**Kick-off: autonomous three-shelf cart robot**

The laboratories of a regional hospital group move samples, reagents and stores on hand trolleys, day and night. They are going to tender for a cart robot that does these rounds by itself between mapped stops. Staff must be able to send it off at the cart, or push it by hand when it is dead. It works in staff-only corridors.

We plan 100 a year, at a middle price. The tender also scores upkeep, so battery and wheels must be changed on site with hand tools.

What it has to do:

- Carry 79 kg, spread evenly over three shelves. Each shelf takes a 500 x 330 mm tray loaded 250 mm high, which must not slide off when the cart brakes.
- Drive at 1 m/s along 900 mm aisles, and turn on the spot inside a 1.7 m circle.
- Be at most 950 mm long and 1,200 mm high, and at most 40 kg empty, as two people lift it into a van.
- Cross 5 mm door strips and floors that fall by 1%. There are no ramps or stairs on its routes.
- Stop from full speed, loaded, within 0.6 m, and still come to rest if its motor electronics fail. It needs an emergency stop to ISO 13850, within reach of anyone at the handle.
- Run 16 hours on a charge at an average of 31 W.
- Charge by itself at the customer's docks. Each has a tongue 60 mm wide with two flat pads, 28 mm between middles, their tops 127 mm above the floor. It supplies 29.4 V and 5 A.
- Take 500 N down and 300 N forward on the handle without damage, and stay on its wheels.
- Stand daily wiping with disinfectant.

We have our own sheet-metal, machining and assembly shops, and regular suppliers of castings, mouldings, extrusions, rubber, printed parts, coatings, circuit boards and wiring.

# The design

**What the corridors and the load ask**

1. **Load cases.** I budget 33 kg for the cart, so it weighs 112 kg (1,099 N) loaded. Starting at 0.5 m/s² takes 56 N, rolling at 0.02 takes 22 N and a 1% fall 11 N. On two driven wheels of 65 mm radius that is 89 N x 0.065 / 2 = 2.9 N m each. The door strip is harder. A wheel on a 5 mm edge has its load 25 mm from that edge, and 292 N x 0.025 = 7.3 N m.

**An open frame that is also the chassis**

2. **Slotted aluminium profile.** Folded sheet sides would be cheap, but they would blind a scanner inside the cart. A welded tube frame needs a jig, and separate fixings for shelves and leads. I take four 40 x 40 posts, 800 long, and 20 mm wide rails. Their slots hold the panels, nuts and leads. Each rail end is drawn to its post by two M5 screws through a bar behind the slot's lips.

3. **Sunk shelves.** The panels are 3 mm 5052 sheet, gripped 5.3 mm deep in the rails' slots on all four sides. Each lies 30 mm below its rim, which keeps trays aboard. A third of the payload, spread out, sags a panel by about 1 mm (0.0087 q b⁴/D, with b = 370 mm). EPDM strips press the panels down and close the slots.

**Turning, and staying on the floor**

4. **Two driven wheels in front, two casters behind.** Driven wheels at mid-length would shrink the turning radius from 686 to about 445 mm. But they need casters at both ends and springing, or a door strip under the casters lifts them off the floor. The 1.7 m circle allows the simpler layout. The wheels stand 360 mm apart and steer by their difference in speed.

5. **Hub motors without gears.** A gearmotor needs less motor torque, but a dead cart must then be pushed against its gears. The bought outrunner gives 5 N m rated and 15 N m peak at ratio 1, against 2.9 and 7.3 needed. The battery limits the peak to an estimated 11.7 N m when both wheels pull. Full speed is 147 rpm, and the motor is good for 200.

6. **Wheels held from one side.** The bearings, a 6001 and a 6804, stand either side of the tyre's middle and take about 146 N each. The axle is C45. Where it enters its bracket it carries 292 N x 40 mm = 11.7 N m, or about 33 MPa on the 16.8 mm shank with its flats and bore. A key passes the motor's torque to the axle, and two flats pass it to a 5 mm S355 bracket.

7. **Casters.** They are bought, 125 mm across and rated at 100 kg, and carry about 250 N each. Their pedals park the cart, because the hub motors have no holding brake.

**Stopping**

8. **Two ways to brake.** The motors brake with 5 N m each: 154 N on 112 kg gives 1.37 m/s² and 0.36 m. I hold them to that because with only the top shelf loaded the casters are estimated to lift from 6.7 N m. The stop button's two contacts act directly on the motor driver. They also drop two relays, after 0.7 and 0.8 s. The second relay lays a 0.47 ohm resistor across the driver, which slows the cart even if the driver no longer switches.

**Seeing past its own load**

9. **Scanner under the middle shelf.** On top it would look over low obstacles; under the box it would see wheels. Hung upside down it scans at about 490 mm, between the posts. A 250 mm load on the bottom shelf ends at 412 mm, and the scanner's underside is at 480. Sixteen range sensors in the corner caps cover the near field, and a stereo camera under the front top rail looks 22° down.

**Power, dock and leads**

10. **One box under the bottom shelf** holds battery, driver, computer and two boards, low down and out of the way of the trays. A 20 Ah pack holds 504 Wh, and 504 / 31 = 16.3 hours: 2% in hand when new, and too little once it ages. I take 30 Ah, or 756 Wh, of which an aged pack at 80% still holds 605 Wh. The pack is 85 mm high, which puts the box's floor 58 mm above the ground.

11. **Dock contacts.** Two sprung leaves hang just behind the drive wheels' axles, their lowest points 125 mm above the floor, so the pads lift them by about 2 mm.

12. **Leads** run in the slots of posts and rails, under snap-in covers. Eleven end in locking plugs on the box's front and rear walls. No lead crosses a turning joint, as the motors' stators stand still.

**Handle, screen and stop button**

13. The handle bar is a 25 x 2 tube between two 15 mm arms. 500 N at its middle gives 34 N m and 44 MPa. On the top rail, 1.01 m high and 115 mm behind it, the bar would rear the empty cart from about 400 N down, and 500 N at one end would pull 1.9 kN on one M5 screw. So the arms grip the rear middle rail, and the bar lies 0.62 m high and 45 mm behind it. The middle shelf is loaded from the front or the sides. The 8 inch screen leans at 45°. The stop button stands beside it, its top at 1,026 mm, 0.4 m above the bar.

**Making, at 100 carts a year**

- Posts, rails and connectors: 6063 profile, sawn, drilled and tapped.
- Shelf panels, box and brackets: laser-cut sheet, bent where needed, mostly powder coated.
- Wheel shells, covers, stator carriers and axles: turned.
- Caster plates (steel), contact block (acetal) and handle arms (6061): milled.
- Corner caps: moulded in ABS. One top and one bottom cap fit all four corners by turning, so each mould makes 400 a year.
- Camera housing, bezel and stop pod: printed in nylon powder, at 100 a year each.
- Slot covers (PP), light diffusers (PC) and gaskets: extruded and cut.
- Bought: motors, encoders, bearings, tyres, casters, battery, driver, computer, sensors, screen, switches and plugs.

**Assembly and service**

1. Close the rails round each panel, with slot nuts and gaskets in place.
2. Join the three shelves to the posts, square the frame, and tighten through the 5 mm key holes.
3. Lay the leads; fit bottom caps, brackets, caster plates, cross-member, wheels, casters and dock contacts.
4. Build and test the box on the bench, bolt it up, and plug in from outside.
5. Slide in the battery and fit the side plates.
6. Fit lights, covers, top caps, scanner, camera, stop button, handle and screen.

To change the battery, take out two screws from below, lift off the left side plate, unplug the pack and slide it out. A wheel comes off with one nut; its lead leaves through a slot in the bracket.

**Check against the brief**

- Payload 79 kg: met by calculation, with 33 MPa in the axles (C45 yields at about 300), 250 N on casters good for 981 N, and 1 mm of sag.
- Trays: met. There is 600 x 350 mm between the posts and 288 mm of height over the lower two rims, and the 30 mm rims stop a sliding tray. The screen overhangs the top shelf and leaves about 560 mm of length there.
- Length and height: met, 757 and 1,054 mm as drawn. The tip wheels take the length to about the full 950.
- 900 mm aisle: met. The body is 470 mm wide; caster pedals swung sideways make it about 600.
- Turning circle: met, 1.37 m. It cannot turn round inside a 900 mm aisle.
- Mass: met as drawn, about 33 kg by estimate. The safety scanner, tip wheels and ballast take up the room to 40, so the ballast must be trimmed on the scales.
- Speed, and 1% falls: met by calculation, 147 of 200 rpm and 2.9 of 5 N m.
- Door strips: to be tested, 7.3 N m against 11.7.
- Stop within 0.6 m: to be tested, 0.36 m plus reaction time.
- Rest without motor electronics: to be tested, an estimated 0.9 m once the relay drops. If the driver is already dead when the button is pressed, the relay's delay adds up to 0.8 m.
- Emergency stop to ISO 13850: to be tested, and the performance level of its relays, timers and driver input has to be worked out. Reach from the handle: met, 0.4 m above the bar.
- 16 hours: met by calculation, 605 / 31 = 19.5 hours on a pack aged to 80%. That leaves 6.8 W for the safety scanner (605 Wh / 16 h - 31 W).
- Dock: to be tested, also for whether the tip wheels pass beside it. The buyer must tell us the tongue's length, as it has to reach 180 mm in under the cart.
- Handle strength: to be tested at the rail's slot, where 500 N at one end pulls about 450 N on one M5 screw (500 N x 45 mm / 50 mm).
- Staying on its wheels: missed. The 500 N down are met by calculation: empty, with the casters swung forward, the cart rears from about 640 N on the bar (324 N x 0.26 m / 0.131 m). But with its front wheels held, a forward push tips it over them from about 130 N (324 N x 0.25 m / 0.62 m). Before release it needs tip wheels in front and ballast. Even at 40 kg, and with those wheels 0.5 m ahead of the centre of mass, about as far as 950 mm of length allows, 300 N can't act above 0.65 m (392 N x 0.5 m / 300 N), which sets the bar's height. At 0.62 m the cart must weigh at least 38 kg (300 N x 0.62 m / 0.5 m = 372 N). The tip wheels' arms, their hold on the frame and their way past the dock have to be worked out.
- Wiping: to be tested, above all on the ABS caps. Spills can run through the cable bays at the panels' corners, which must be sealed round the leads.
- Battery and wheels changed with hand tools: met, by two M4 screws, one M14 nut a drive wheel and a 17 mm hexagon a caster.
- Rounds by itself, and sent off at the cart: not shown. Sensors and screen are drawn, but the software has to be written and tested.
- Pushed by hand when dead: to be tested, as staff must stoop to a bar at 0.62 m, and the casters' pedals trail as far back as the bar, where feet can strike them. The pedals need a guard or a shorter make, and the buyer must say if so low a bar will do: one above 0.65 m breaks the limit on mass or length. The key switch must stand at "push", which opens the brake resistor's lead.
- Price: not costed. Parts and hours must be priced before the tender.

Other weak spots: there is no bumper and no sensor for drops, and the scanner is not a safety-rated one. The cart therefore needs a risk assessment for each site. The posts also hide about 8° each from the scanner. Before release a safety-rated scanner must be added low at the front, where it also sees someone lying on the floor, to watch the way ahead and stop the driver without the computer; its price and current have to be worked out. The model doesn't have this scanner, the tip wheels or the ballast yet.

design.py (build123d, millimetres) builds the pieces and their assembly, and ends with product, the parts list, where each made piece names the folder of its shop programs. Part 1 of 4:

FILE: design.py
"""Autonomous three-shelf cart: a slotted aluminium frame on two hub-motor wheels and two casters. The front is -x, the left side -y."""
import math

from build123d import *


# ---- Frame
POST, POST_L, POST_R = 40, 800, 1.5
RAIL, RAIL_R, LONG, SHORT = 20, 1.5, 600, 350
PX, PY = (LONG + POST) / 2, (SHORT + POST) / 2
UNDER = 152
TOP = UNDER + POST_L
SHELVES = {"bottom": (UNDER + RAIL, 2), "middle": (UNDER + POST_L / 2, 3), "top": (TOP - RAIL, 2)}  # height of the rails' middle, slots in a side
PANEL_Z = {"bottom": UNDER + RAIL / 2, "middle": SHELVES["middle"][0], "top": TOP - 1.5 * RAIL}  # the slot that takes the panel
MID_UNDER, TOP_UNDER = SHELVES["middle"][0] - 1.5 * RAIL, TOP - 2 * RAIL
OPENING = MID_UNDER - UNDER - 2 * RAIL
SLOT6 = dict(mouth=6.2, lip=1.8, wide=11, wall=3.4, deep=6.1, lead=0.5)  # 20 series profile, slot 6
SLOT8 = dict(mouth=8.2, lip=2.5, wide=21, wall=8, deep=12.5, lead=0.4)  # 40 series light profile, slot 8
RAIL_WEB, RAIL_TAP, POST_VOID, POST_SKIN = 1.5, 14, 6, 1.8
POST_RELIEF, POST_TAP, KEY_HOLE = 13, 27.5, 5  # the M8 thread lies between the key holes
CONNECTOR_W, CONNECTOR_T, CONNECTOR_END, CONNECTOR_HOLE, CONNECTOR_PLAY = 14, 3.5, 8, 5.3, 0.3
PANEL_T, PANEL_GRIP, PANEL_PLAY, CABLE_BAY, NOTCH_R = 3, 5.3, 0.5, 14, 3.5  # aluminium: a third of the payload sags it by 1 spread, and by 2.2 on 300 x 200
GASKET_T, GASKET_HEAD, GASKET_BARB = 3.8, (1.5, 5.8), 0.5
GASKET_L = {"long": LONG - 2 * CABLE_BAY - 2, "short": SHORT - 6}
COVER_W, COVER_T, COVER_LEG, COVER_GAP = 11, 0.8, 0.7, 25
RAIL_COVER_W, RAIL_COVER_L, RAIL_COVER_PITCH = 9, 60, 62  # they shut the USB leads into the rails' slots
LIDAR_COVERS_AT, SCREEN_COVERS_AT, CORNER_COVER_AT = 120, -50, 122  # the first of each row, from the rail's middle
BARB, BARB_L = 0.5, 1.8  # of slot covers and light diffusers
LIGHT_L, LIGHT_H, LIGHT_T, LIGHT_WALL = 550, 16, 7, 1.2
LED_W, LED_T, LED_PITCH = 5, 0.6, 30

# ---- Threads and standard parts
TAP_DRILL = {3: 2.5, 4: 3.3, 5: 4.2, 6: 5, 8: 6.8, 10: 8.5}
CLEAR = {2.5: 2.9, 3: 3.4, 4: 4.5, 5: 5.5, 6: 6.6, 8: 9}
SUNK = 2.24  # ISO 10642 head, in diameters
CLINCH_HOLE, STANDOFF_HOLE, STUD, STANDOFF_H = 5.4, 4.2, 4, 8
NUT_L, NUT_W, NUT_T, NUT_BALL = 10, 10, 3.3, 2  # slot 6 T-nut; its sprung ball keeps it where it is set
WASHER = (5.3, 10, 1)  # ISO 7089 M5
PANEL_FIT = 0.4  # round a switch or socket in a coated or printed panel

# ---- Corner caps. Points are (along the rail from the post's middle, outward from it, up).
CAP_WALL, CAP_PLAY, CAP_EDGE = 3, 0.3, 1.5
CAP_INSIDE_R = 1
DRAFT, SEAT_DRAFT = 1, 0.6
TOP_CAP = dict(out=40, r=20, crease=19.5, end=44.5, end_out=16)
ROOF = 4.4  # a thicker roof would sink badly in the mould
TOP_FACET = [(19.5, 40, -40), (-20, 40, -14), (-22, 22, -40)]
TOP_EYE = (-16.5, -23.5)  # along, up
LOW_CAP = dict(out=37, r=26, crease=33, end=58, end_out=24, high=41)
LOW_FACET = [(20, 37, 23), (33, 37, 19), (25, 24, 41)]
LOW_NOTCH = [(20, 37, 23), (25, 24, 41), (1, 37, 41)]
LOW_EYE = (33, 32)
CAP_SCREW_AT, CAP_BORE = 46, 9.2
CAP_WEB_FROM = 38
SLEEVE_BORE, SLEEVE_D, SLEEVE_FLANGE = 8.4, 15, (21, 1)  # the sleeve takes the screw's force, and its flange traps the roof
EYE_W, EYE_H = 7.5, 4
TOF_W, TOF_H, TOF_T, TOF_PLUG = 12, 8, 1.2, 3
WAY_AT, WAY_W, WAY_REACH = 25, 7, 27  # cable way through the plate under a bottom cap

# ---- Drive wheel. Lengths run outward along the axle from the tyre's middle.
AXLE_X, TRACK, TYRE_D, TYRE_W = -266, 360, 130, 42
TYRE_SHOULDER, TYRE_CROWN, TREADS, TREAD_W, TREAD_DEEP = 10, 4.5, 24, 1.5, 1.3
RIM_D, FLANGE_D, FLANGE_T = 102, 106, 3.5
FLANGE_PLAY = 0.6  # the tyre is bonded on the rim, and the flanges only bear on its sides
HUB_D, HUB_FACE_D, HUB_FACE, HUB_R = 86, 80, 34, 3
BOSS_D, BOSS_FACE_D, BOSS_FACE = 84, 78, -35
MOUTH = FLANGE_T - TYRE_W / 2
PILOT, SLIP, LEAD = 2, 0.05, 0.5
AXLE_PRESS, STATOR_PRESS, BEARING_PRESS = 0.05, 0.08, 0.02
ROTOR_D, ROTOR_L, ROTOR_WALL, MAGNET_T, POLES = 89, 33, 2.5, 2, 30
STATOR_D, STATOR_BORE, YOKE_D, STACK, SLOTS, TOOTH, SHOE, COIL_END = 79, 44, 52, 31, 27, 4, 1.5, 4
ROTOR_AT = MOUTH + PILOT
STACK_AT = ROTOR_AT + (ROTOR_L - STACK) / 2
COIL_ROOM_D = 78
OUTER_BEARING, OUTER_AT = (12, 17.1, 28, 8), 22  # 6001: bore, inner ring, outside, width
INNER_BEARING, INNER_AT = (20, 23.8, 32, 7), -30  # 6804
OUTER_SEAT, INNER_SEAT = OUTER_BEARING[2] - BEARING_PRESS, INNER_BEARING[2] - BEARING_PRESS  # N7, as the outer rings turn
SEAL_D, SEAL_W, SEAL_SQUEEZE = 28, 4, 0.3
RELIEF_D, RELIEF, SHIM = 22, 0.7, 0.3  # the shim is chosen to leave 0.05 to 0.1 of end float
SHELL_FLOOR = OUTER_AT + OUTER_BEARING[3] + SHIM
COVER_PCD, COVER_SCREWS, COVER_TAP, COVER_DRILL = 95, 6, 8, 11
AXLE_END, AXLE_THREAD, AXLE_PITCH, AXLE_RUNOUT = -67, 14, 1.5, 2.5
SHANK_D, AXLE_FLATS, SHANK_PLAY = 16.8, 13, 0.2  # the flats of a plain shank bear the peak torque in the bracket at 190 MPa
COLLAR_D, SEAT_D, SEAT_AT, STEP_D, AXLE_BORE, LEAD_HOLE_AT = 23, 18, -4, 16, 7, -11
CARRIER_END, CARRIER_LIP_D, CARRIER_LIP, WINDOW_D, WINDOW_PCD = STACK_AT + STACK + 2, 48, 2, 8, 32
KEY_W, KEY_L, KEY_AT, KEY_DEEP, KEYWAY = 6, 16, 7, 3.5, 2.8  # DIN 6885 A 6 x 6 x 16
ENCODER_D, ENCODER_RING, ENCODER_AT = 42, (34, 1.5), -20
ENCODER_HUB_D, RING_RECESS = 27, 1  # the head's hub stops on the carrier and sets the 0.6 reading gap; a recess centres the ring
HALL_SLOTS, HALL_BOARD, HALL = (2, 5, 8), (66, 76.8, 0.8), (1.1, 1.8)  # three slots apart is 240 electrical degrees

# ---- Wheel brackets, caster plates and casters. Plan points are distances from the cart's middle.
PLATE_T, PLATE_BEND, PLATE_R = 5, 7.5, 4
PLATE_X, PLATE_Y = PX + 9.5, PY + 9.5  # within the rails, so that a bottom cap slides down past the plates
WEB_Y, WEB_R, WEB_NOSE = 135, 23, 327
BRACKET_SCREWS = [(PX, 160.5), (284, PY), (262, PY)]
BRACKET_PINS, PIN_D, PIN_L, PIN_PRESS = [(295, PY), (251, PY)], 6, 8, 0.02  # two dowels in the long rail's slot hold the wheel's toe within 0.3 degrees
AXLE_WASHER, NUT_WASHER = (17, 30, 3), (15, 28, 2.5)  # ISO 7089 M16 and M14
LEAD_SLOT = 7  # a wheel comes off with its lead and plug on; nut and washer stay on the lead
WEB_AT = WEB_Y - TRACK / 2
AXLE_SHOULDER, SHANK_AT = WEB_AT + PLATE_T + AXLE_WASHER[2], WEB_AT + LEAD
SWIVEL, SWIVEL_TURN, TRAIL = (276, 186), 10, 32
CASTER_SCREWS, CASTER_PLATE_FROM = [(257, PY), (PX, 150)], (250, 140)
STEM, STEM_BOSS_D, STEM_BOSS_H = 10, 26, 6
STEM_SEAT = UNDER - PLATE_T - STEM_BOSS_H
CASTER_D, CASTER_W, CASTER_RIM_D, CASTER_HUB_D, CASTER_PIN, CASTER_SPOKES = 125, 32, 96, 34, 10, 6
CASTER_WEB, CASTER_POCKET = 4, [(45, -41), (45, -79), (22, -93)]  # radius and angle of a pocket's corners, between the swept spokes
COLLAR_AF, COLLAR_H, RACE_D, RACE_H, FORK_W, FORK_T, CROWN_R = 17, 3, 50, 5, 44, 2.5, 28
BEAD_AT, BEAD_R, BEAD_END = 20, (2.7, 5.5), 74  # the rib pressed into each leg runs out above the axle
PEDAL_REACH, PEDAL_W = 112, 28
CLIP_YS, CLIP_ARM, CLIP_T, CLIP_BORE, CLIP_D, CLIP_W = (110, 75), 14, 2.5, 7, 11, 10  # clips under the rear rail carry the leads past the pedals' sweep
USB_D, LEAD_CLIP_ARM, LEAD_CLIP_T, LEAD_CLIP_D, LEAD_CLIP_W = 4, 9, 1.5, 7, 8  # a clip that grips one USB lead

# ---- Cross-member and charge contacts
CROSS_X, CROSS_W, CROSS_PITCH = -203, 50, 30
CROSS_CLIP_X = -15
BLOCK, BLOCK_SCREW_Y, BLOCK_TAP = (44, 76, 11), 31, 9
CONTACT_Y, CONTACT_X, CONTACT_W, CONTACT_T, CONTACT_BEND, CONTACT_PITCH = 14, -12, 14, 0.5, 2, 8
CONTACT_RUNS, CONTACT_FALL, CONTACT_RISE = (16, 26, 10), 25, 30

# ---- Box
FLOOR, BOX_L, BOX_W, SHEET_T, SHEET_BEND, LID_T = 58, 290, 2 * PY + RAIL, 2, 2, 1.5
BOX_H = UNDER - LID_T - FLOOR
BOX_FLANGE, BOX_HOLE_X, LID_SCREW_Y = 21, 157, 125
SIDE_L, SIDE_H, SIDE_T, SIDE_R = 308, 115, 3, 8
SIDE_STUD_HEAD, SIDE_STUD_L, SIDE_STUD_BITE = (7.4, 1.9), 10, 0.1  # concealed knurled head, pressed into a blind hole
ANGLE, ANGLE_L, ANGLE_HOLE, ANGLE_PITCH = 22, 30, 13, 16  # one angle serves side plates and battery
ANGLE_X, PLATE_SCREW_HOLE = 122, 5  # a side plate's angles rest on the floor, 6 clear of the walls
SIDE_STUDS = [(sx * ANGLE_X + k * ANGLE_PITCH / 2, SHEET_T + ANGLE_HOLE) for sx in (-1, 1) for k in (-1, 1)]
FLOOR_STUD_L = 12
# Every lead from outside ends in a keyed, screw-locked plug on the box's front (-1) or rear (1) wall: kind, wall and y
INLETS = {
    "front left": ("Sensor", -1, -125), "dock": ("Dock", -1, -95), "left motor": ("Motor", -1, -60), "right motor": ("Motor", -1, 60), "camera": ("USB", -1, 95), "front right": ("Sensor", -1, 125),
    "rear left": ("Sensor", 1, -60), "lidar": ("USB", 1, -30), "screen": ("USB", 1, 0), "rear right": ("Sensor", 1, 30), "stop": ("Stop", 1, 60),
}
# Round connectors: height on the wall, panel thread and its pitch, the socket's head, coupling thread, and the plug's grip, boot and length
M12 = dict(z=132, panel=16, pitch=1, head=(19, 6), nose=12, grip=(15, 24), boot=9, long=34)
M23 = dict(z=128, panel=20, pitch=1.5, head=(28, 12), nose=23, grip=(27, 42), boot=19, long=56)
INLET_SIZES = {"Motor": M23, "Sensor": M12, "Stop": M12, "Dock": M12, "USB": M12}
INLET_L, NOSE_L = 18, 8
USB_C, USB_C_BODY, USB_C_L = (8.3, 2.5, 6.5), (12, 6.5, 22), 34  # USB type C
USB_A, USB_A_BODY = (12, 4.5, 9), (16, 8, 32)  # USB type A
PLUG_GRIP = 0.04  # a socket's springs grip the plug's nose
VENT, VENT_PITCH, VENTS, VENT_Y, VENT_Z = (3, 26), 8, 7, 155, 108
BATTERY, BATTERY_PLAY, BATTERY_STOP_X = (190, 125, 85), 0.5, 46  # it slides out to the left from under its straps
PAD, PAD_T, PAD_SQUEEZE = (150, 20), 3, 1  # the side plate's pad presses it on its stops
BATTERY_Y = PAD_T - PAD_SQUEEZE + (BATTERY[1] - BOX_W) / 2
BATTERY_SOCKET, XT60, XT60_NOSE = (-50, 65), (16, 8, 16), (13, 6, 7)  # y and z on the pack's rear end, a finger's width from the opening
STRAP_YS, STRAP_W, STRAP_T, STRAP_FOOT, STRAP_STUD_X = (-165, -100), 25, 1.5, 20, 109
DRIVER_AT, DRIVER, DRIVER_HOLES, DRIVER_BASE = (-89.5, 23), (150, 97, 31), (138, 60), 3
DRIVER_PLUGS = {"bus": -48, "stop": -24, "power": 0, "right motor": 24, "left motor": 48}
RESISTOR_AT, RESISTOR, RESISTOR_BODY, RESISTOR_HOLES, RESISTOR_LUGS = (-14, 54), (47.5, 65, 24), 26, (37, 35), 88  # the tray is its heat sink
COMPUTER_AT, COMPUTER, COMPUTER_HOLES = (92, -22), (56, 85), [(x, y) for x in (-24.5, 24.5) for y in (-39, 19)]  # 58 x 49 pattern
BOARD_T, BOARD_R, BOARD_EDGE, BOARD_HOLE = 1.6, 3, 5, 3.2
POWER_AT, POWER_BOARD, CONTROL_AT, CONTROL_BOARD = (75, 103), (120, 150), (-47, 150), (110, 90)
POWER_HOLES = [(sx * (POWER_BOARD[0] / 2 - BOARD_EDGE), sy * (POWER_BOARD[1] / 2 - BOARD_EDGE)) for sx in (-1, 1) for sy in (-1, 0, 1)]
CONTROL_HOLES = [(sx * (CONTROL_BOARD[0] / 2 - BOARD_EDGE), sy * (CONTROL_BOARD[1] / 2 - BOARD_EDGE)) for sx in (-1, 1) for sy in (-1, 1)]
POWER_PLUGS = {"battery": (27, 52), "driver": (-38, -7), "switch": (-5, 55), "resistor": (-6, 41), "dock": (52, 12), "socket": (52, 32), "stop": (53, -22), "driver stop": (53, -35), "computer": (-9, -68), "devices": (18, -68), "controller": (-53, -38)}
CONTROL_PLUGS = {"front left": (-48, -16), "front right": (-48, 16), "rear left": (48, -16), "rear right": (48, 16), "power": (24, 38), "bus": (-25, -38), "computer": (0, -38), "speaker": (25, -38)}
SWITCH_PEG, SWITCH_PEG_D = (4.1, -4.2), 1.8  # the peg of the main switch's Mega-Fit header
HEAVY_D, HEAVY_PITCH, HEAVY_H, XT30_PITCH, XT30_H, PLUG_H = 3.5, 7.2, 15, 5, 10, 7  # XT60, XT30 and XH plugs
SPEAKER_AT, SPEAKER_D, SPEAKER_H, SPEAKER_PITCH = (-122.5, 140), 36, 14, 50
SWITCH_AT, SWITCH_D, SOCKET_AT, SOCKET_D = (120, 130), 22, (85, 130), 16  # x and z on the far side plate
ANTENNA_AT, ANTENNA_HOLE, SMA_D, SMA_PITCH = (-105, 122), 6.7, 6.35, 0.706  # y and z on the rear wall; RP-SMA bulkhead, 1/4-36

# ---- Lidar and camera
LIDAR_D, LIDAR_BASE, LIDAR_HEAD, LIDAR_GAP, LIDAR_HOLES = 70, 18, 21.5, 0.5, 40
HANGER_W, HANGER_TAB, HANGER_RIB = 84, 22, 12
HANGER_PITCH, HANGER_TAB_W, HANGER_EAR_FROM = 110, 130, 5  # the screws stand beside the ribs, in reach of a straight driver
HANGER_WINDOW, HANGER_CLIP_YS = 16, (-60, -140)  # the lidar's angled plug stands in the window, and its lead is clipped in the tray, above the scan
HANGER_Z = MID_UNDER - SHEET_T
HOUSING = dict(front=-10, chin=7, back=33, high=42, top=58, wide=65, low=52, waist=23, r=10, heel=7)
CAMERA, CAMERA_DOWN, CAMERA_SUNK, CAMERA_HOLES = (90, 25, 20), 28, 7, 45  # two M3 at the back, 45 apart
HOUSING_SCREW_Y, BEZEL_T, BEZEL_BEVEL, BEZEL_SCREW, BEZEL_PILOT = 49.5, 3, 1.5, (56, 22), 2.3
BEZEL_FACET, BEZEL_RECESS, CAMERA_GLASS = 2, (6.2, 1.4), (86, 21, 1)

# ---- Screen, handle and stop button
SCREEN, SCREEN_TILT, SCREEN_TOP, SCREEN_BORDER = (194, 124, 12), 45, (254, 1045.5), 12
SCREEN_SCREW, SCREEN_PORTS, SCREEN_PORT_Y, SCREEN_PLUG = 35, (55, 68, 82, 105), -87, 76
LEG_Y, LEG_W, LEG_R, LEG_FROM, LEG_FOOT, LEG_BEND, LEG_SLOT = 25, 20, 4, 22, TOP - 22, 7, (8, 18, TOP + 17)
ARM_Y, ARM_T, ARM_JAW, ARM_GRIP, ARM_BORE = 135, 15, 5, 15, 9
ARM_PLAY, ARM_RELIEF = 0.3, 3.2
HANDLE_Z = MID_UNDER + 3 * RAIL  # the handle sits on the rear middle rail: on the top rail, 500 N down would rear the empty cart. A forward push still tips it from about 130 N, until it has tip wheels and ballast
ARM_BACK = [(-8, ARM_PLAY), (7, 36), (42, 53.5)]  # an arc, from the rear middle rail's top middle
ARM_TIP, ARM_TIP_R = [(68.5, 53.5), (68.5, 28.5)], 6
ARM_BELLY = [(45.5, -11.5), (30, -55)]
ARM_HEEL, ARM_TOE = 30, -20
BAR_AT, BAR_D, BAR_WALL = (55, 40), 25, 2
PLUG_L, PLUG_FLANGE, PLUG_PLAY = 20, 2, 0.25
# The stop button stands beside the screen and above the handle, in sight from front and rear and free for a palm
POD_Y, POD_W, POD_FOOT, POD_FOOT_T, POD_PITCH, POD_NECK, POD_R = 116, 34, 25, 6, 14, 30, 4
STOP_OUT, STOP_UP, STOP_HOLE, STOP_D, STOP_TRAVEL = 50, 54, 16, 30, 4

CORNERS = [(-1, -1), (-1, 1), (1, -1), (1, 1)]
SIDES = (-1, 1)
UP = (Align.CENTER, Align.CENTER, Align.MIN)
DOWN = (Align.CENTER, Align.CENTER, Align.MAX)


# ---- Helpers
def frame(origin, z=(0, 0, 1), x=None):
    return Location(Plane(origin=origin, z_dir=z, x_dir=x))


def both(points):
    """A half outline and its mirror image about the second axis."""
    return [*points, *[(-a, b) for a, b in reversed(points)]]


def outline(points):
    with BuildSketch() as sketch:
        with BuildLine():
            Polyline(*points, close=True)
        make_face()
    face = sketch.face()
    return face if face.normal_at().Z > 0 else -face


def lathe_section(points):
    """Half a section from (diameter, length) points, to revolve about Z."""
    return Plane.XZ * outline([(d / 2, z) for d, z in points])


def bent_section(points, thickness, radius):
    """Sheet of one thickness along a middle line, with its bends."""
    with BuildSketch() as sketch:
        with BuildLine():
            FilletPolyline(*points, radius=radius + thickness / 2)
        trace(line_width=thickness)
    return sketch.sketch


def slot_section(mouth, lip, wide, wall, deep, lead):
    floor = wide / 2 - (deep - wall)
    return outline(both([(mouth / 2 + lead, 0), (mouth / 2, -lead), (mouth / 2, -lip), (wide / 2, -lip), (wide / 2, -wall), (floor, -deep)]))


def cores(cells):
    return [(k - (cells - 1) / 2) * RAIL for k in range(cells)]


def screw_levels(shelf):
    middle, cells = SHELVES[shelf]
    return [middle + cores(cells)[0], middle + cores(cells)[-1]]


def near(shapes, *points):
    return [shapes.sort_by_distance(p)[0] for p in points]


# ---- Frame
def post_section():
    void_at = POST / 2 - POST_SKIN - POST_VOID / 2
    with BuildSketch() as sketch:
        RectangleRounded(POST, POST, POST_R)
        with PolarLocations(POST / 2, 4):
            add(slot_section(**SLOT8), rotation=-90, mode=Mode.SUBTRACT)
        with GridLocations(2 * void_at, 2 * void_at, 2, 2):
            RectangleRounded(POST_VOID, POST_VOID, 1, mode=Mode.SUBTRACT)
        Circle(TAP_DRILL[8] / 2, mode=Mode.SUBTRACT)
    return sketch.sketch


def make_post():
    with BuildPart() as post:
        extrude(post_section(), amount=POST_L)
        with Locations(frame((0, 0, 0), (0, 0, -1)), frame((0, 0, POST_L))):
            Cylinder(8 / 2, POST_TAP, align=DOWN, mode=Mode.SUBTRACT)
            Cylinder(TAP_DRILL[10] / 2, POST_RELIEF, align=DOWN, mode=Mode.SUBTRACT)
        with Locations(*[frame((0, 0, z - UNDER), way) for shelf in SHELVES for z in screw_levels(shelf) for way in ((1, 0, 0), (0, 1, 0))]):
            Cylinder(KEY_HOLE / 2, POST, mode=Mode.SUBTRACT)
    return post.part


def rail_section(cells):
    core, neck = RAIL / 2 - SLOT6["deep"], RAIL / 2 - SLOT6["wide"] / 2 - RAIL_WEB
    floor, skin = SLOT6["wide"] / 2 - SLOT6["deep"] + SLOT6["wall"], RAIL / 2 - SLOT6["lip"]
    quarter = [(floor, RAIL / 2 - core), (floor + RAIL / 2 - core - neck, neck), (skin, neck)]
    void = outline(both(quarter + [(a, -b) for a, b in reversed(quarter)]))
    with BuildSketch() as sketch:
        RectangleRounded(RAIL, cells * RAIL, RAIL_R)
        sides = [Location((s * RAIL / 2, y), -90 * s) for s in SIDES for y in cores(cells)]
        with Locations(*sides, Location((0, cells * RAIL / 2)), Location((0, -cells * RAIL / 2), 180)):
            add(slot_section(**SLOT6), mode=Mode.SUBTRACT)
        with Locations(*[(0, y) for y in cores(cells)]):
            Circle(TAP_DRILL[5] / 2, mode=Mode.SUBTRACT)
        with Locations(*[(0, y) for y in cores(cells - 1)]):
            add(void, mode=Mode.SUBTRACT)
    return sketch.sketch


def rail(cells, length):
    with BuildPart() as part:
        extrude(Plane.XY.offset(-length / 2) * rail_section(cells), amount=length, dir=(0, 0, 1))
        with Locations(*[frame((0, y, s * length / 2), (0, 0, s)) for s in SIDES for y in (cores(cells)[0], cores(cells)[-1])]):
            Cylinder(5 / 2, RAIL_TAP, align=DOWN, mode=Mode.SUBTRACT)
    return part.part


def make_long_rail():
    return rail(2, LONG)


def make_short_rail():
    return rail(2, SHORT)


def make_long_middle_rail():
    return rail(3, LONG)


def make_short_middle_rail():
    return rail(3, SHORT)


def connector_section():
    """y runs into the post from behind its lips. The nose fills the mouth of slot 8: it centres the rail and keeps it from twisting."""
    nose = (SLOT8["mouth"] - CONNECTOR_PLAY) / 2
    return outline(both([(CONNECTOR_W / 2, CONNECTOR_T), (CONNECTOR_W / 2, 0), (nose, 0), (nose, CONNECTOR_PLAY - SLOT8["lip"])]))


def connector(pitch):
    with BuildPart() as bar:
        extrude(Plane.YZ * connector_section(), amount=pitch / 2 + CONNECTOR_END, both=True)
        with GridLocations(pitch, 0, 2, 1):
            Cylinder(CONNECTOR_HOLE / 2, 2 * CONNECTOR_T, mode=Mode.SUBTRACT)
    return bar.part


def make_connector():
    return connector(RAIL)


def make_middle_connector():
    return connector(2 * RAIL)


def make_shelf_panel():
    notch = (LONG / 2 - CABLE_BAY, SHORT / 2 - PANEL_PLAY)
    with BuildPart() as panel:
        with BuildSketch() as plan:
            Rectangle(2 * (PX - RAIL / 2 + PANEL_GRIP), 2 * (PY - RAIL / 2 + PANEL_GRIP))
            with GridLocations(2 * notch[0] + POST, 2 * notch[1] + POST, 2, 2):
                Rectangle(POST, POST, mode=Mode.SUBTRACT)
            fillet(near(plan.vertices(), *[(sx * notch[0], sy * notch[1]) for sx, sy in CORNERS]), NOTCH_R)
        extrude(amount=PANEL_T)
    return panel.part


def gasket_section():
    """x runs into the slot from the rail's face, y up from the slot's upper lip."""
    (head_w, head_h), lip = GASKET_HEAD, SLOT6["lip"]
    return outline([(-head_w, -GASKET_T), (lip + 2, -GASKET_T), (lip + 2, -GASKET_BARB), (lip, GASKET_BARB), (lip, 0), (0, 0), (0, head_h - GASKET_T), (-head_w / 2, head_h - GASKET_T), (-head_w, 0)])


def strip(section, length):
    with BuildPart() as part:
        extrude(Plane.XY.offset(-length / 2) * section, amount=length, dir=(0, 0, 1))
    return part.part


def make_long_gasket():
    return strip(gasket_section(), GASKET_L["long"])


def make_short_gasket():
    return strip(gasket_section(), GASKET_L["short"])


def cover_section(slot=SLOT8, wide=COVER_W):
    """y is outward from the profile's face; the barbs snap behind the lips of the slot."""
    leg, lip = slot["mouth"] / 2, slot["lip"]
    return outline(both([(leg, COVER_T), (wide / 2, COVER_T / 2), (wide / 2, 0), (leg, 0), (leg, -lip), (leg + BARB, -lip), (leg - COVER_LEG / 2, -lip - BARB_L), (leg - COVER_LEG, -lip - BARB_L), (leg - COVER_LEG, 0)]))


COVER_L = {"outer": POST_L - 2 * RAIL - LOW_CAP["high"] - 1, "inner": OPENING - 1, "cable": OPENING - 2 * COVER_GAP}


def make_outer_cover():
    return strip(cover_section(), COVER_L["outer"])


def make_inner_cover():
    return strip(cover_section(), COVER_L["inner"])


def make_cable_cover():
    return strip(cover_section(), COVER_L["cable"])


def make_rail_cover():
    return strip(cover_section(SLOT6, RAIL_COVER_W), RAIL_COVER_L)


def diffuser_section():
    """y is outward from the rail's face; the slit tube springs in until its barbs snap behind the lips of slot 6."""
    hook, lip = SLOT6["mouth"] / 2, SLOT6["lip"] + 0.1
    with BuildSketch() as sketch:
        Rectangle(LIGHT_H, LIGHT_T, align=(Align.CENTER, Align.MIN))
        fillet(sketch.vertices().group_by(Axis.Y)[-1], 2 * LIGHT_WALL)
        with Locations((0, LIGHT_T / 2)):
            RectangleRounded(LIGHT_H - 2 * LIGHT_WALL, LIGHT_T - 2 * LIGHT_WALL, LIGHT_WALL, mode=Mode.SUBTRACT)
        Rectangle(2 * (hook - LIGHT_WALL), 3 * LIGHT_WALL, mode=Mode.SUBTRACT)
        for s in SIDES:
            add(outline([(s * a, b) for a, b in [(hook, 0), (hook, -lip), (hook + BARB, -lip), (hook - LIGHT_WALL / 2, -lip - BARB_L), (hook - LIGHT_WALL, -lip - BARB_L), (hook - LIGHT_WALL, 0)]]))
    return sketch.sketch


def make_light_diffuser():
    return strip(diffuser_section(), LIGHT_L)


def make_led_strip():
    with BuildPart() as leds:
        Box(LIGHT_L - 4, LED_W, LED_T, align=UP)
        with Locations((0, 0, LED_T)), GridLocations(LED_PITCH, 0, LIGHT_L // LED_PITCH, 1):
            Box(3.5, 3.5, 1.2, align=UP)
    return leds.part


# ---- Corner caps: the post's middle is the origin, outward is +x and +y, and the rails leave toward -x and -y.
def cap_point(along, out, up, side):
    return Vector(-along, out, up) if side > 0 else Vector(out, -along, up)


def cap_plane(points, side):
    """The plane through three points of a facet, its normal outward."""
    a, b, c = (cap_point(*p, side) for p in points)
    normal = (b - a).cross(c - a).normalized()
    normal *= math.copysign(1, normal.dot(cap_point(0, 1, 0, side)))
    return Plane(origin=a, z_dir=normal, x_dir=Vector(0, 0, 1).cross(normal))


def cap_eye(points, eye, side):
    """The middle of a sensor's window in a facet."""
    plane, inside = cap_plane(points, side), cap_point(eye[0], 0, eye[1], side)
    out = cap_point(0, 1, 0, side)
    return Plane(origin=inside + out * ((plane.origin - inside).dot(plane.z_dir) / out.dot(plane.z_dir)), z_dir=plane.z_dir, x_dir=plane.x_dir)


def cap_plan(cap, inner, wall=0):
    """The cap from above, less a wall all round; it closes over the rails at inner."""
    out, slant = cap["out"] - wall, math.atan2(cap["out"] - cap["end_out"], cap["end"] - cap["crease"])
    half = [(wall * math.tan(slant / 2) - cap["crease"], out), (wall - cap["end"], cap["end_out"] - wall * math.tan((math.pi / 2 - slant) / 2)), (wall - cap["end"], inner)]
    with BuildSketch() as plan:
        add(outline([(out, out), *half, *[(b, a) for a, b in reversed(half)]]))
        fillet(near(plan.vertices(), (out, out)), cap["r"] - wall)
        if not wall:
            fillet(near(plan.vertices(), *half[:2], *[(b, a) for a, b in half[:2]]), CAP_EDGE)
    return plan.sketch


def frame_plan(slant=0):
    """The room that post and rails take in a cap; slant eases the step from the post to each rail."""
    post, face, far = POST / 2 + CAP_PLAY, RAIL / 2, 2 * POST
    return outline([(post, post), (-post, post), (-post - slant, face), (-far, face), (-far, -far), (face, -far), (face, -post - slant), (post, -post)])


def hollow_edges(hollow, beyond):
    """The edges of a cap's hollow that become the moulding's inside corners."""
    return hollow.edges().filter_by(lambda e: not e.is_interior and max((e @ 0.5).X, (e @ 0.5).Y) > beyond)


def cap_window(eye, pull):
    """A sensor's window: it locates the sensor at its inner end, and opens toward the steel that forms it."""
    dx, dy = (CAP_WALL * pull.dot(way) / pull.dot(eye.z_dir) for way in (eye.x_dir, eye.y_dir))
    with BuildPart() as window:
        with BuildSketch(eye.offset(-CAP_WALL)):
            Rectangle(EYE_W, EYE_H)
        with BuildSketch(eye), Locations((dx / 2, dy / 2)):
            Rectangle(EYE_W + abs(dx) + 2 * CAP_PLAY, EYE_H + abs(dy) + 2 * CAP_PLAY)
        loft()
    return window.part


TOP_EYES = [cap_eye(TOP_FACET, TOP_EYE, s) for s in SIDES]
LOW_EYES = [cap_eye(LOW_FACET, LOW_EYE, s) for s in SIDES]
TOP_PULL = Vector(1, 1, 0).normalized().rotate(Axis((0, 0, 0), (1, -1, 0)), DRAFT)  # the top cap leaves its mould along the diagonal
TOP_FLOOR = Plane(origin=(0, 0, -2 * RAIL), z_dir=Vector(0, 0, 1).rotate(Axis((0, 0, 0), (1, -1, 0)), 2 * DRAFT))
TOP_SLANT = POST / 2 - RAIL / 2 + 1
CAP_SEATS = [frame(cap_point(CAP_SCREW_AT, RAIL / 2, RAIL / 2, s), cap_point(0, 1, 0, s), cap_point(1, 0, 0, s)) for s in SIDES]


def top_cap_body(wall=0):
    """The outside, or with a wall the hollow, which runs out through the open side."""
    past = 4 * wall / (TOP_CAP["end"] - TOP_CAP["crease"])
    sizes = {**TOP_CAP, "end": TOP_CAP["end"] + 4 * wall, "end_out": TOP_CAP["end_out"] - past * (TOP_CAP["out"] - TOP_CAP["end_out"])}
    with BuildPart() as body:
        extrude(Plane.XY.offset(0 if wall else ROOF) * cap_plan(sizes, -RAIL / 2, wall), amount=3 * RAIL, dir=(0, 0, -1))
        if not wall:
            fillet(body.edges().group_by(Axis.Z)[-1], 1)
        split(bisect_by=TOP_FLOOR.offset(wall), keep=Keep.TOP)
        for s in SIDES:
            split(bisect_by=cap_plane(TOP_FACET, s).offset(-wall), keep=Keep.BOTTOM)
        if wall:
            fillet(hollow_edges(body.part, RAIL / 2), CAP_INSIDE_R)
    return body.part


def top_cap_moulding():
    with BuildPart() as cap:
        add(top_cap_body())
        add(top_cap_body(CAP_WALL), mode=Mode.SUBTRACT)
        extrude(frame_plan(TOP_SLANT), amount=3 * RAIL, dir=(0, 0, -1), mode=Mode.SUBTRACT)
        add([cap_window(eye, TOP_PULL) for eye in TOP_EYES], mode=Mode.SUBTRACT)
    return cap.part


def make_top_cap():
    with BuildPart() as cap:
        add(top_cap_moulding())
        Cylinder(SLEEVE_D / 2, ROOF, align=UP, mode=Mode.SUBTRACT)
    return cap.part


def low_cap_notch(side, wall):
    with BuildPart() as notch:
        with Locations(cap_point(LOW_CAP["crease"], LOW_CAP["out"], LOW_CAP["high"], side)):
            Box(4 * RAIL, 4 * RAIL, 4 * RAIL)
        split(bisect_by=cap_plane(LOW_FACET, side).offset(-wall), keep=Keep.TOP)
        split(bisect_by=cap_plane(LOW_NOTCH, side).offset(-wall), keep=Keep.TOP)
    return notch.part


def bottom_cap_body(wall=0):
    """The outside, or with a wall the hollow, which is open below and leaves a web on each rail for the screw."""
    with BuildSketch() as plan:
        add(cap_plan(LOW_CAP, 0, wall))
        if wall:
            with Locations(*[cap_point(CAP_WEB_FROM + RAIL, wall - RAIL / 2, 0, s) for s in SIDES]):
                Rectangle(2 * RAIL, 2 * RAIL, mode=Mode.SUBTRACT)
            Rectangle(2 * CAP_WEB_FROM, 2 * CAP_WEB_FROM, align=Align.MAX, mode=Mode.SUBTRACT)
    with BuildPart() as body:
        extrude(plan.sketch, amount=LOW_CAP["high"] - wall, taper=DRAFT)
        if not wall:
            fillet(body.edges().group_by(Axis.Z)[-1], 0.6)
            extrude(frame_plan(), amount=3 * RAIL, taper=-SEAT_DRAFT, mode=Mode.SUBTRACT)
        for s in SIDES:
            add(low_cap_notch(s, wall), mode=Mode.SUBTRACT)
        if wall:
            fillet(hollow_edges(body.part, RAIL / 2 + wall - 1).filter_by(lambda e: (e @ 0.5).Z > 1), CAP_INSIDE_R)
    return body.part


def cap_screw_way():
    with BuildPart() as way:
        Cylinder(CLEAR[5] / 2, CAP_WALL, align=UP)
        with Locations((0, 0, CAP_WALL)):
            Cylinder(CAP_BORE / 2, LOW_CAP["out"], align=UP)
    return way.part


def make_bottom_cap():
    with BuildPart() as cap:
        add(bottom_cap_body())
        add(bottom_cap_body(CAP_WALL), mode=Mode.SUBTRACT)
        add([cap_window(eye, cap_point(0, 1, 0, s)) for eye, s in zip(LOW_EYES, SIDES)], mode=Mode.SUBTRACT)
        with Locations(*CAP_SEATS):
            add(cap_screw_way(), mode=Mode.SUBTRACT)
    return cap.part


def make_range_sensor():
    with BuildPart() as sensor:
        Box(TOF_W, TOF_H, TOF_T, align=DOWN)
        Box(EYE_W - CAP_PLAY, EYE_H - CAP_PLAY, 2, align=UP)
        with Locations((0, 0, -TOF_T)):
            Box(TOF_W - 1.5, 4, TOF_PLUG, align=DOWN)  # five poles; the harness loops through its plug
    return sensor.part


def make_cap_sleeve():
    with BuildPart() as sleeve:
        revolve(lathe_section([(SLEEVE_BORE, 0), (SLEEVE_D - 2 * LEAD, 0), (SLEEVE_D, LEAD), (SLEEVE_D, ROOF), (SLEEVE_FLANGE[0], ROOF), (SLEEVE_FLANGE[0], ROOF + SLEEVE_FLANGE[1]), (SLEEVE_BORE, ROOF + SLEEVE_FLANGE[1])]), Axis.Z)
    return sleeve.part


# ---- Drive wheel: z runs outward along the axle, +x is up.
AXLE_PROFILE = [
    (AXLE_THREAD - 2.4, AXLE_END), (AXLE_THREAD, AXLE_END + 1.2), (AXLE_THREAD, SHANK_AT), (SHANK_D - 0.6, SHANK_AT), (SHANK_D, SHANK_AT + 0.3), (SHANK_D, AXLE_SHOULDER),
    (INNER_BEARING[0] - 2 * LEAD, AXLE_SHOULDER), (INNER_BEARING[0], AXLE_SHOULDER + LEAD), (INNER_BEARING[0], INNER_AT + INNER_BEARING[3]),
    (COLLAR_D - 2 * LEAD, INNER_AT + INNER_BEARING[3]), (COLLAR_D, INNER_AT + INNER_BEARING[3] + LEAD), (COLLAR_D, SEAT_AT),
    (SEAT_D + AXLE_PRESS, SEAT_AT), (SEAT_D + AXLE_PRESS, CARRIER_END), (STEP_D, CARRIER_END + 1.5), (STEP_D, OUTER_AT),
    (OUTER_BEARING[0], OUTER_AT), (OUTER_BEARING[0], OUTER_AT + OUTER_BEARING[3] - LEAD), (OUTER_BEARING[0] - 2 * LEAD, OUTER_AT + OUTER_BEARING[3]),
]
AXLE_BORE_END = LEAD_HOLE_AT + AXLE_BORE / 2 + 0.5


def make_axle():
    point = AXLE_BORE / 2 / math.tan(math.radians(70))
    with BuildPart() as axle:
        revolve(lathe_section([*AXLE_PROFILE, (0, AXLE_PROFILE[-1][1]), (0, AXLE_BORE_END + point), (AXLE_BORE, AXLE_BORE_END), (AXLE_BORE, AXLE_END)]), Axis.Z)
        with Locations(*[(s * AXLE_FLATS, 0, AXLE_SHOULDER) for s in SIDES]):
            Box(AXLE_FLATS, SHANK_D, AXLE_SHOULDER - AXLE_END, align=DOWN, mode=Mode.SUBTRACT)
        with Locations(frame((0, 0, LEAD_HOLE_AT), (1, 0, 0))):
            Cylinder(AXLE_BORE / 2, COLLAR_D, align=UP, mode=Mode.SUBTRACT)
        with BuildSketch(Plane(origin=(SEAT_D / 2 - KEY_DEEP, 0, KEY_AT), z_dir=(1, 0, 0), x_dir=(0, 0, 1))):
            SlotOverall(KEY_L, KEY_W)
        extrude(amount=KEY_W, mode=Mode.SUBTRACT)
    return axle.part


def make_key():
    with BuildPart() as key:
        with BuildSketch():
            SlotOverall(KEY_L, KEY_W)
        extrude(amount=KEY_W)
    return key.part


CARRIER_OUTSIDE = [(STATOR_BORE - 2 * LEAD, SEAT_AT), (STATOR_BORE + STATOR_PRESS, SEAT_AT + LEAD), (STATOR_BORE + STATOR_PRESS, CARRIER_END - CARRIER_LIP), (CARRIER_LIP_D, CARRIER_END - CARRIER_LIP), (CARRIER_LIP_D, CARRIER_END)]
CARRIER_INSIDE = [(SEAT_D + 2 * LEAD, SEAT_AT), (SEAT_D, SEAT_AT + LEAD), (SEAT_D, CARRIER_END)]
WINDOWS = [(WINDOW_PCD / 2 * math.cos(math.radians(a)), WINDOW_PCD / 2 * math.sin(math.radians(a))) for a in (60, 180, 300)]


def make_stator_carrier():
    with BuildPart() as carrier:
        revolve(lathe_section(CARRIER_OUTSIDE + CARRIER_INSIDE[::-1]), Axis.Z)
        with BuildSketch(Plane.XY.offset(SEAT_AT)):
            Rectangle(SEAT_D / 2 + KEYWAY, KEY_W, align=(Align.MIN, Align.CENTER))
            with Locations(*WINDOWS):
                Circle(WINDOW_D / 2)
        extrude(amount=CARRIER_END - SEAT_AT, mode=Mode.SUBTRACT)
    return carrier.part


def ring(bore, outside, width):
    with BuildPart() as part:
        Cylinder(outside / 2, width, align=UP)
        Cylinder(bore / 2, width, align=UP, mode=Mode.SUBTRACT)
    return part.part


def make_stator_core():
    with BuildPart() as core:
        with BuildSketch():
            Circle(STATOR_D / 2)
            Circle(STATOR_D / 2 - SHOE, mode=Mode.SUBTRACT)
            with PolarLocations(STATOR_D / 2, SLOTS, 180 / SLOTS):
                Rectangle(4 * SHOE, 2, mode=Mode.SUBTRACT)
            with PolarLocations(YOKE_D / 2 - 1, SLOTS):
                Rectangle((STATOR_D - YOKE_D) / 2, TOOTH, align=(Align.MIN, Align.CENTER))
            Circle(YOKE_D / 2)
            Circle(STATOR_BORE / 2, mode=Mode.SUBTRACT)
        extrude(amount=STACK)
    return core.part


def make_stator_winding():
    root, tip = YOKE_D / 2 + 0.5, STATOR_D / 2 - SHOE - 1
    with BuildPart() as coil:
        for radius in (root, tip):
            with BuildSketch(Plane.YZ.offset(radius)):
                wide = 2 * radius * math.tan(math.pi / SLOTS) - 0.6
                RectangleRounded(wide, STACK + 2 * COIL_END, 0.45 * wide)
        loft()
        Box(2 * STATOR_D, TOOTH, STACK, mode=Mode.SUBTRACT)
    with BuildPart() as winding:
        with Locations((0, 0, STACK / 2)), PolarLocations(0, SLOTS):
            add(coil.part)
        with Locations((0, 0, 1 - COIL_END)):
            add(ring(YOKE_D - 3, YOKE_D + 3, 1.5))  # the links between the coils
    return winding.part


def make_hall_board():
    """It lies on the coils' ends, and its three sensors stand in the mouths of slots: they read the magnets themselves, so nothing needs clocking."""
    bore, outside, thick = HALL_BOARD
    angles = [(k + 0.5) * 360 / SLOTS for k in HALL_SLOTS]
    with BuildPart() as board:
        with BuildSketch(Plane.XZ.rotated((0, 0, angles[0] - 180 / SLOTS))), Locations((bore / 2, -COIL_END - thick)):
            Rectangle((outside - bore) / 2, thick, align=Align.MIN)
        revolve(axis=Axis.Z, revolution_arc=angles[-1] - angles[0] + 360 / SLOTS)
        with Locations(*[Rot(0, 0, a) * Pos(outside / 2 - 0.6 * HALL[0], 0, -COIL_END) for a in angles]):
            Box(*HALL, 2 * COIL_END, align=UP)
    return board.part


def make_rotor_ring():
    return ring(ROTOR_D - 2 * ROTOR_WALL, ROTOR_D - SLIP, ROTOR_L)


def make_rotor_magnets():
    outside = ROTOR_D - 2 * ROTOR_WALL
    with BuildPart() as magnets:
        with BuildSketch():
            Circle(outside / 2)
            Circle(outside / 2 - MAGNET_T, mode=Mode.SUBTRACT)
            with PolarLocations(outside / 2 - MAGNET_T, POLES):
                Rectangle(1.6 * MAGNET_T, 0.8, mode=Mode.SUBTRACT)
        extrude(amount=STACK)
    return magnets.part


SHELL_OUTSIDE = [(RIM_D - 2 * LEAD, MOUTH), (RIM_D, MOUTH + LEAD), (RIM_D, -MOUTH), (FLANGE_D, -MOUTH), (FLANGE_D, TYRE_W / 2), (HUB_D, TYRE_W / 2), (HUB_FACE_D, HUB_FACE)]
SHELL_INSIDE = [
    (ROTOR_D + 2 * LEAD, MOUTH), (ROTOR_D, MOUTH + LEAD), (ROTOR_D, ROTOR_AT + ROTOR_L), (COIL_ROOM_D, ROTOR_AT + ROTOR_L), (COIL_ROOM_D, OUTER_AT),
    (OUTER_SEAT + 2 * LEAD, OUTER_AT), (OUTER_SEAT, OUTER_AT + LEAD), (OUTER_SEAT, SHELL_FLOOR), (RELIEF_D, SHELL_FLOOR), (RELIEF_D, SHELL_FLOOR + RELIEF),
]
COVER_HOLES = [(COVER_PCD / 2 * math.cos(2 * math.pi * k / COVER_SCREWS), COVER_PCD / 2 * math.sin(2 * math.pi * k / COVER_SCREWS)) for k in range(COVER_SCREWS)]


def make_wheel_shell():
    with BuildPart() as shell:
        revolve(lathe_section([*SHELL_OUTSIDE, (0, HUB_FACE), (0, SHELL_INSIDE[-1][1]), *SHELL_INSIDE[::-1]]), Axis.Z)
        fillet(shell.faces().sort_by(Axis.Z)[-1].edges(), HUB_R)
        with Locations(*[(x, y, MOUTH) for x, y in COVER_HOLES]):
            Cylinder(3 / 2, COVER_TAP, align=UP, mode=Mode.SUBTRACT)
            Cylinder(TAP_DRILL[3] / 2, COVER_DRILL, align=UP, mode=Mode.SUBTRACT)
    return shell.part


COVER_OUTSIDE = [(BOSS_FACE_D, BOSS_FACE), (BOSS_D, -TYRE_W / 2), (FLANGE_D, -TYRE_W / 2), (FLANGE_D, MOUTH), (ROTOR_D - SLIP, MOUTH), (ROTOR_D - SLIP, ROTOR_AT - LEAD), (ROTOR_D - 2 * LEAD, ROTOR_AT)]
COVER_FLOOR = INNER_AT + INNER_BEARING[3]
COVER_INSIDE = [
    (COIL_ROOM_D, ROTOR_AT), (COIL_ROOM_D, COVER_FLOOR + RING_RECESS),
    (ENCODER_D + SLIP + 0.6, COVER_FLOOR + RING_RECESS), (ENCODER_D + SLIP, COVER_FLOOR + RING_RECESS - 0.3), (ENCODER_D + SLIP, COVER_FLOOR),
    (INNER_SEAT + 2 * LEAD, COVER_FLOOR), (INNER_SEAT, COVER_FLOOR - LEAD),
    (INNER_SEAT, INNER_AT), (SEAL_D, INNER_AT), (SEAL_D, BOSS_FACE + LEAD), (SEAL_D + 2 * LEAD, BOSS_FACE),
]


def make_wheel_cover():
    with BuildPart() as cover:
        revolve(lathe_section(COVER_OUTSIDE + COVER_INSIDE), Axis.Z)
        fillet(cover.faces().sort_by(Axis.Z)[0].outer_wire().edges(), HUB_R)
        with Locations(*[frame((x, y, -TYRE_W / 2), (0, 0, -1)) for x, y in COVER_HOLES]):
            CounterSinkHole(CLEAR[3] / 2, SUNK * 3 / 2, FLANGE_T, 90)
    return cover.part


def make_tyre():
    half, crown, recess = TYRE_W / 2, TYRE_D / 2, (FLANGE_D + FLANGE_PLAY) / 2
    with BuildSketch(Plane.XZ) as section:
        with BuildLine():
            Polyline((crown - TYRE_CROWN, half), (recess, half), (recess, -MOUTH), (RIM_D / 2, -MOUTH), (RIM_D / 2, MOUTH), (recess, MOUTH), (recess, -half), (crown - TYRE_CROWN, -half))
            ThreePointArc((crown - TYRE_CROWN, -half), (crown, 0), (crown - TYRE_CROWN, half))
        make_face()
        fillet(near(section.vertices(), *[(crown - TYRE_CROWN, s * half) for s in SIDES]), TYRE_SHOULDER)
    grooves = []
    for s in SIDES:
        with BuildPart() as groove:
            with BuildSketch(Plane(origin=(crown - TREAD_DEEP, 0, 2 * s), z_dir=(1, 0, 0.2 * s), x_dir=(0, 1, 0))):
                SlotArc(Edge.make_three_point_arc((0, 0), (5, 6 * s), (8, 15 * s)), TREAD_W)
            extrude(amount=4 * TREAD_DEEP)
        grooves.append(groove.part)
    with BuildPart() as tyre:
        revolve(section.sketch, Axis.Z)
        for k, groove in enumerate(grooves):
            with PolarLocations(0, TREADS, k * 180 / TREADS):
                add(groove, mode=Mode.SUBTRACT)
    return tyre.part


def bearing_inner(bore, shoulder, outside, width):
    return ring(bore, shoulder, width)


def bearing_outer(bore, shoulder, outside, width):
    return ring(shoulder + 0.2, outside, width)


def make_shaft_seal():
    bore, outside = INNER_BEARING[0], SEAL_D + SEAL_SQUEEZE
    with BuildPart() as seal:
        revolve(lathe_section([(outside, 0), (outside, SEAL_W), (SEAL_D - 2.4, SEAL_W), (SEAL_D - 2.4, 1.2), (bore + 3, 1.2), (bore + 2, SEAL_W - 0.5), (bore - SEAL_SQUEEZE, SEAL_W - 1.2), (bore + 1, 0)]), Axis.Z)
    return seal.part


def make_encoder_ring():
    return ring(ENCODER_RING[0], ENCODER_D, ENCODER_RING[1])

def make_encoder_head():
    with BuildPart() as head:
        add(ring(COLLAR_D + SLIP, ENCODER_D, BOARD_T))
        add(ring(COLLAR_D + SLIP, ENCODER_HUB_D, SEAT_AT - ENCODER_AT))
        with Locations((COLLAR_D / 2, 0, LEAD_HOLE_AT - AXLE_BORE / 2 - ENCODER_AT)):
            Box(AXLE_BORE, AXLE_BORE + 1, SEAT_AT - ENCODER_AT, align=UP, mode=Mode.SUBTRACT)  # way for the leads
        with Locations((0, (ENCODER_D + ENCODER_RING[0]) / 4, 0)):
            Box(5, 3.5, 0.9, align=DOWN)
            Box(7, 3.5, BOARD_T + 3, align=UP)
    return head.part


# ---- Plates under the corners: the post's middle is the origin, z = 0 the frame's underside.
def corner_xy(points, sx, sy):
    return [(sx * (a - PX), sy * (b - PY)) for a, b in points]


def plate_cuts(screws, sx, sy):
    """Screw holes and the cable way of a corner plate."""
    with BuildSketch() as cuts:
        Circle(CLEAR[8] / 2)
        with Locations(*corner_xy(screws, sx, sy)):
            Circle(CLEAR[5] / 2)
        with Locations((0, -sy * WAY_AT)):
            SlotOverall(2 * WAY_REACH, WAY_W)
    return cuts.sketch


def bracket_flange(sy):
    with BuildSketch() as flange:
        rear, root = -AXLE_X - WEB_R, WEB_Y + PLATE_T + PLATE_BEND
        add(outline(corner_xy([(PLATE_X, root), (PLATE_X, PLATE_Y), (rear, PLATE_Y), (rear, root)], -1, sy)))
        fillet(near(flange.vertices(), *corner_xy([(PLATE_X, PLATE_Y), (rear, PLATE_Y)], -1, sy)), PLATE_R)
        add(plate_cuts(BRACKET_SCREWS, -1, sy), mode=Mode.SUBTRACT)
    return flange.sketch


def bracket_web():
    """Seen from the left, with y up from the frame's underside."""
    axle, top = Vector(AXLE_X + PX, TYRE_D / 2 - UNDER), -PLATE_T - PLATE_BEND
    nose = Vector(PX - WEB_NOSE, top - 4)
    touch = axle + (nose - axle).normalized().rotate(Axis.Z, math.degrees(math.acos(WEB_R / (nose - axle).length))) * WEB_R
    with BuildSketch() as web:
        with BuildLine():
            Polyline(axle + (WEB_R, 0), (axle.X + WEB_R, top), (PX - PLATE_X, top), nose, touch)
            ThreePointArc(touch, axle - (0, WEB_R), axle + (WEB_R, 0))
        make_face()
        with BuildSketch(mode=Mode.SUBTRACT), Locations(axle):
            Circle((SHANK_D + SHANK_PLAY) / 2)
            Rectangle(2 * SHANK_D, AXLE_FLATS + SHANK_PLAY, mode=Mode.INTERSECT)
            Rectangle(2 * WEB_R, LEAD_SLOT, align=(Align.MIN, Align.CENTER))
    return web.sketch


def make_left_bracket():
    face, outer = PY - WEB_Y, PLATE_T + PLATE_BEND
    with BuildPart() as bracket:
        extrude(bracket_flange(-1), amount=PLATE_T, dir=(0, 0, -1))
        extrude(Plane.XZ.offset(-face) * bracket_web(), amount=PLATE_T, dir=(0, -1, 0))
        with BuildSketch(Plane.YZ.offset(PX - PLATE_X)), Locations((face - outer, -outer)):
            Circle(outer)
            Circle(PLATE_BEND, mode=Mode.SUBTRACT)
            Rectangle(outer, outer, align=Align.MIN, mode=Mode.INTERSECT)
        extrude(amount=PLATE_X + AXLE_X + WEB_R)
        with Locations(*corner_xy(BRACKET_PINS, -1, -1)):
            Cylinder((PIN_D - PIN_PRESS) / 2, PLATE_T, align=DOWN, mode=Mode.SUBTRACT)
    return bracket.part


def make_right_bracket():
    with BuildPart() as bracket:
        add(mirror(make_left_bracket(), Plane.XZ, mode=Mode.PRIVATE))
    return bracket.part


def caster_plate_plan(sy):
    (a, b), boss = CASTER_PLATE_FROM, SWIVEL[1] - STEM_BOSS_D / 2 - 3
    with BuildSketch() as plan:
        add(outline(corner_xy([(PLATE_X, PLATE_Y), (a, PLATE_Y), (a, boss), (a + boss - b, b), (PLATE_X, b)], 1, sy)))
        fillet(plan.vertices(), PLATE_R)
        add(plate_cuts(CASTER_SCREWS, 1, sy), mode=Mode.SUBTRACT)
    return plan.sketch


def make_left_caster_plate():
    with BuildPart() as plate:
        extrude(caster_plate_plan(-1), amount=PLATE_T, dir=(0, 0, -1))
        with Locations(*corner_xy([SWIVEL], 1, -1)):
            Cylinder(STEM_BOSS_D / 2, PLATE_T + STEM_BOSS_H, align=DOWN)
            Cylinder(STEM / 2, PLATE_T + STEM_BOSS_H, align=DOWN, mode=Mode.SUBTRACT)
    return plate.part


def make_right_caster_plate():
    with BuildPart() as plate:
        add(mirror(make_left_caster_plate(), Plane.XZ, mode=Mode.PRIVATE))
    return plate.part


# ---- Caster: the swivel's axis is z, z = 0 the floor, and the wheel trails toward +x.
CROWN_Z = STEM_SEAT - COLLAR_H - RACE_H - 0.5
PIVOTS = [(40, CROWN_Z - 7), (62, CROWN_Z - 2)]


def make_caster_stem():
    with BuildPart() as stem:
        with Locations((0, 0, STEM_SEAT)):
            Cylinder(STEM / 2, STEM, align=UP)
        with BuildSketch(Plane.XY.offset(STEM_SEAT)):
            RegularPolygon(COLLAR_AF / 2, 6, major_radius=False)
        extrude(amount=-COLLAR_H)
        race, under = STEM_SEAT - COLLAR_H, CROWN_Z - FORK_T - 0.1
        revolve(lathe_section([(0, race), (RACE_D - 8, race), (RACE_D, race - 3), (RACE_D, CROWN_Z + 0.1), (12, CROWN_Z + 0.1), (12, under), (RACE_D - 16, under), (RACE_D - 20, under - 4), (0, under - 4)]), Axis.Z)
    return stem.part


def fork_body(wall):
    half, axle = FORK_W / 2 - wall, CASTER_D / 2
    with BuildPart() as body:
        with BuildSketch(Plane.XY.offset(CROWN_Z - wall)):
            Circle(CROWN_R - wall)
            Rectangle(2 * CASTER_D, 2 * half, align=(Align.MIN, Align.CENTER))
        extrude(amount=axle / 2 - CROWN_Z)
        with Locations(*[(BEAD_AT, s * (FORK_W / 2 - FORK_T), BEAD_END) for s in SIDES]):
            Cone(BEAD_R[0] - wall, BEAD_R[1] - wall, CROWN_Z - wall - BEAD_END, align=UP)
    return body.part


def make_caster_fork():
    axle, eye = CASTER_D / 2, 11
    with BuildSketch(Plane.XZ) as side:
        with BuildLine():
            Polyline((TRAIL + eye, axle), (TRAIL + 14, CROWN_Z - 17), (PIVOTS[1][0] + 6, CROWN_Z - 8), (PIVOTS[1][0] + 6, CROWN_Z), (-CROWN_R, CROWN_Z), (-CROWN_R, CROWN_Z - 7))
            ThreePointArc((-CROWN_R, CROWN_Z - 7), (4, CROWN_Z - 30), (TRAIL - eye, axle))
            ThreePointArc((TRAIL - eye, axle), (TRAIL, axle - eye), (TRAIL + eye, axle))
        make_face()
    with BuildPart() as fork:
        add(fork_body(0))
        add(fork_body(FORK_T), mode=Mode.SUBTRACT)
        extrude(side.sketch, amount=CASTER_D, both=True, mode=Mode.INTERSECT)
        Cylinder(6.1, 2 * CROWN_Z, align=UP, mode=Mode.SUBTRACT)
        with Locations(frame((TRAIL, 0, axle), (0, 1, 0))):
            Cylinder(CASTER_PIN / 2, 2 * FORK_W, mode=Mode.SUBTRACT)
    return fork.part


def make_caster_pedal():
    back = PIVOTS[1][0] + 6
    with BuildPart() as pedal:
        section = bent_section([(CROWN_R, CROWN_Z + 1), (back + 6, CROWN_Z + 1), (back + 16, CROWN_Z - 2), (PEDAL_REACH, CROWN_Z - 1)], 2, 4)
        extrude(Plane.XZ * section, amount=PEDAL_W / 2, both=True)
    return pedal.part


def make_caster_rivet():
    with BuildPart() as rivet:
        revolve(lathe_section([(0, 0), (8, 0), (7, 1.2), (4, 2), (0, 2)]), Axis.Z)
    return rivet.part


def make_caster_axle():
    with BuildPart() as bolt:
        Cylinder(CASTER_PIN / 2, FORK_W)
        for s in SIDES:
            with BuildSketch(Plane(origin=(0, 0, s * FORK_W / 2), z_dir=(0, 0, s))):
                RegularPolygon(7.5, 6, major_radius=False)
            extrude(amount=5.5)
    return bolt.part


def make_caster_wheel():
    hub = CASTER_HUB_D / 2
    with BuildSketch() as pocket:
        add(outline([Vector(r, 0).rotate(Axis.Z, angle) for r, angle in CASTER_POCKET]))
        fillet(pocket.vertices(), 1.5)
    with BuildPart() as wheel:
        Cylinder(CASTER_RIM_D / 2, CASTER_W - 2)
        for s in SIDES:
            with BuildSketch(Plane.XY.offset(s * CASTER_WEB / 2)), PolarLocations(0, CASTER_SPOKES):
                add(pocket.sketch)
            extrude(amount=s * CASTER_W, mode=Mode.SUBTRACT)
        Cylinder(hub, CASTER_W)
        Cylinder(hub / 2, FORK_W - 2 * FORK_T - 0.4)
        Cylinder(CASTER_PIN / 2 + 0.05, FORK_W, mode=Mode.SUBTRACT)
    return wheel.part


def make_caster_tread():
    half, crown = CASTER_W / 2, CASTER_D / 2
    with BuildPart() as tread:
        with BuildSketch(Plane.XZ) as section:
            with BuildLine():
                Polyline((crown - 3, half), (CASTER_RIM_D / 2, half), (CASTER_RIM_D / 2, -half), (crown - 3, -half))
                ThreePointArc((crown - 3, -half), (crown, 0), (crown - 3, half))
            make_face()
            fillet(near(section.vertices(), *[(crown - 3, s * half) for s in SIDES]), 5)
        revolve(axis=Axis.Z)
    return tread.part


# ---- Cross-member and charge contacts
CROSS_SCREWS = [(sx * CROSS_PITCH / 2, sy * PY) for sx, sy in CORNERS]
CROSS_CLIP = (CROSS_CLIP_X, INLETS["camera"][2] + LEAD_CLIP_ARM)
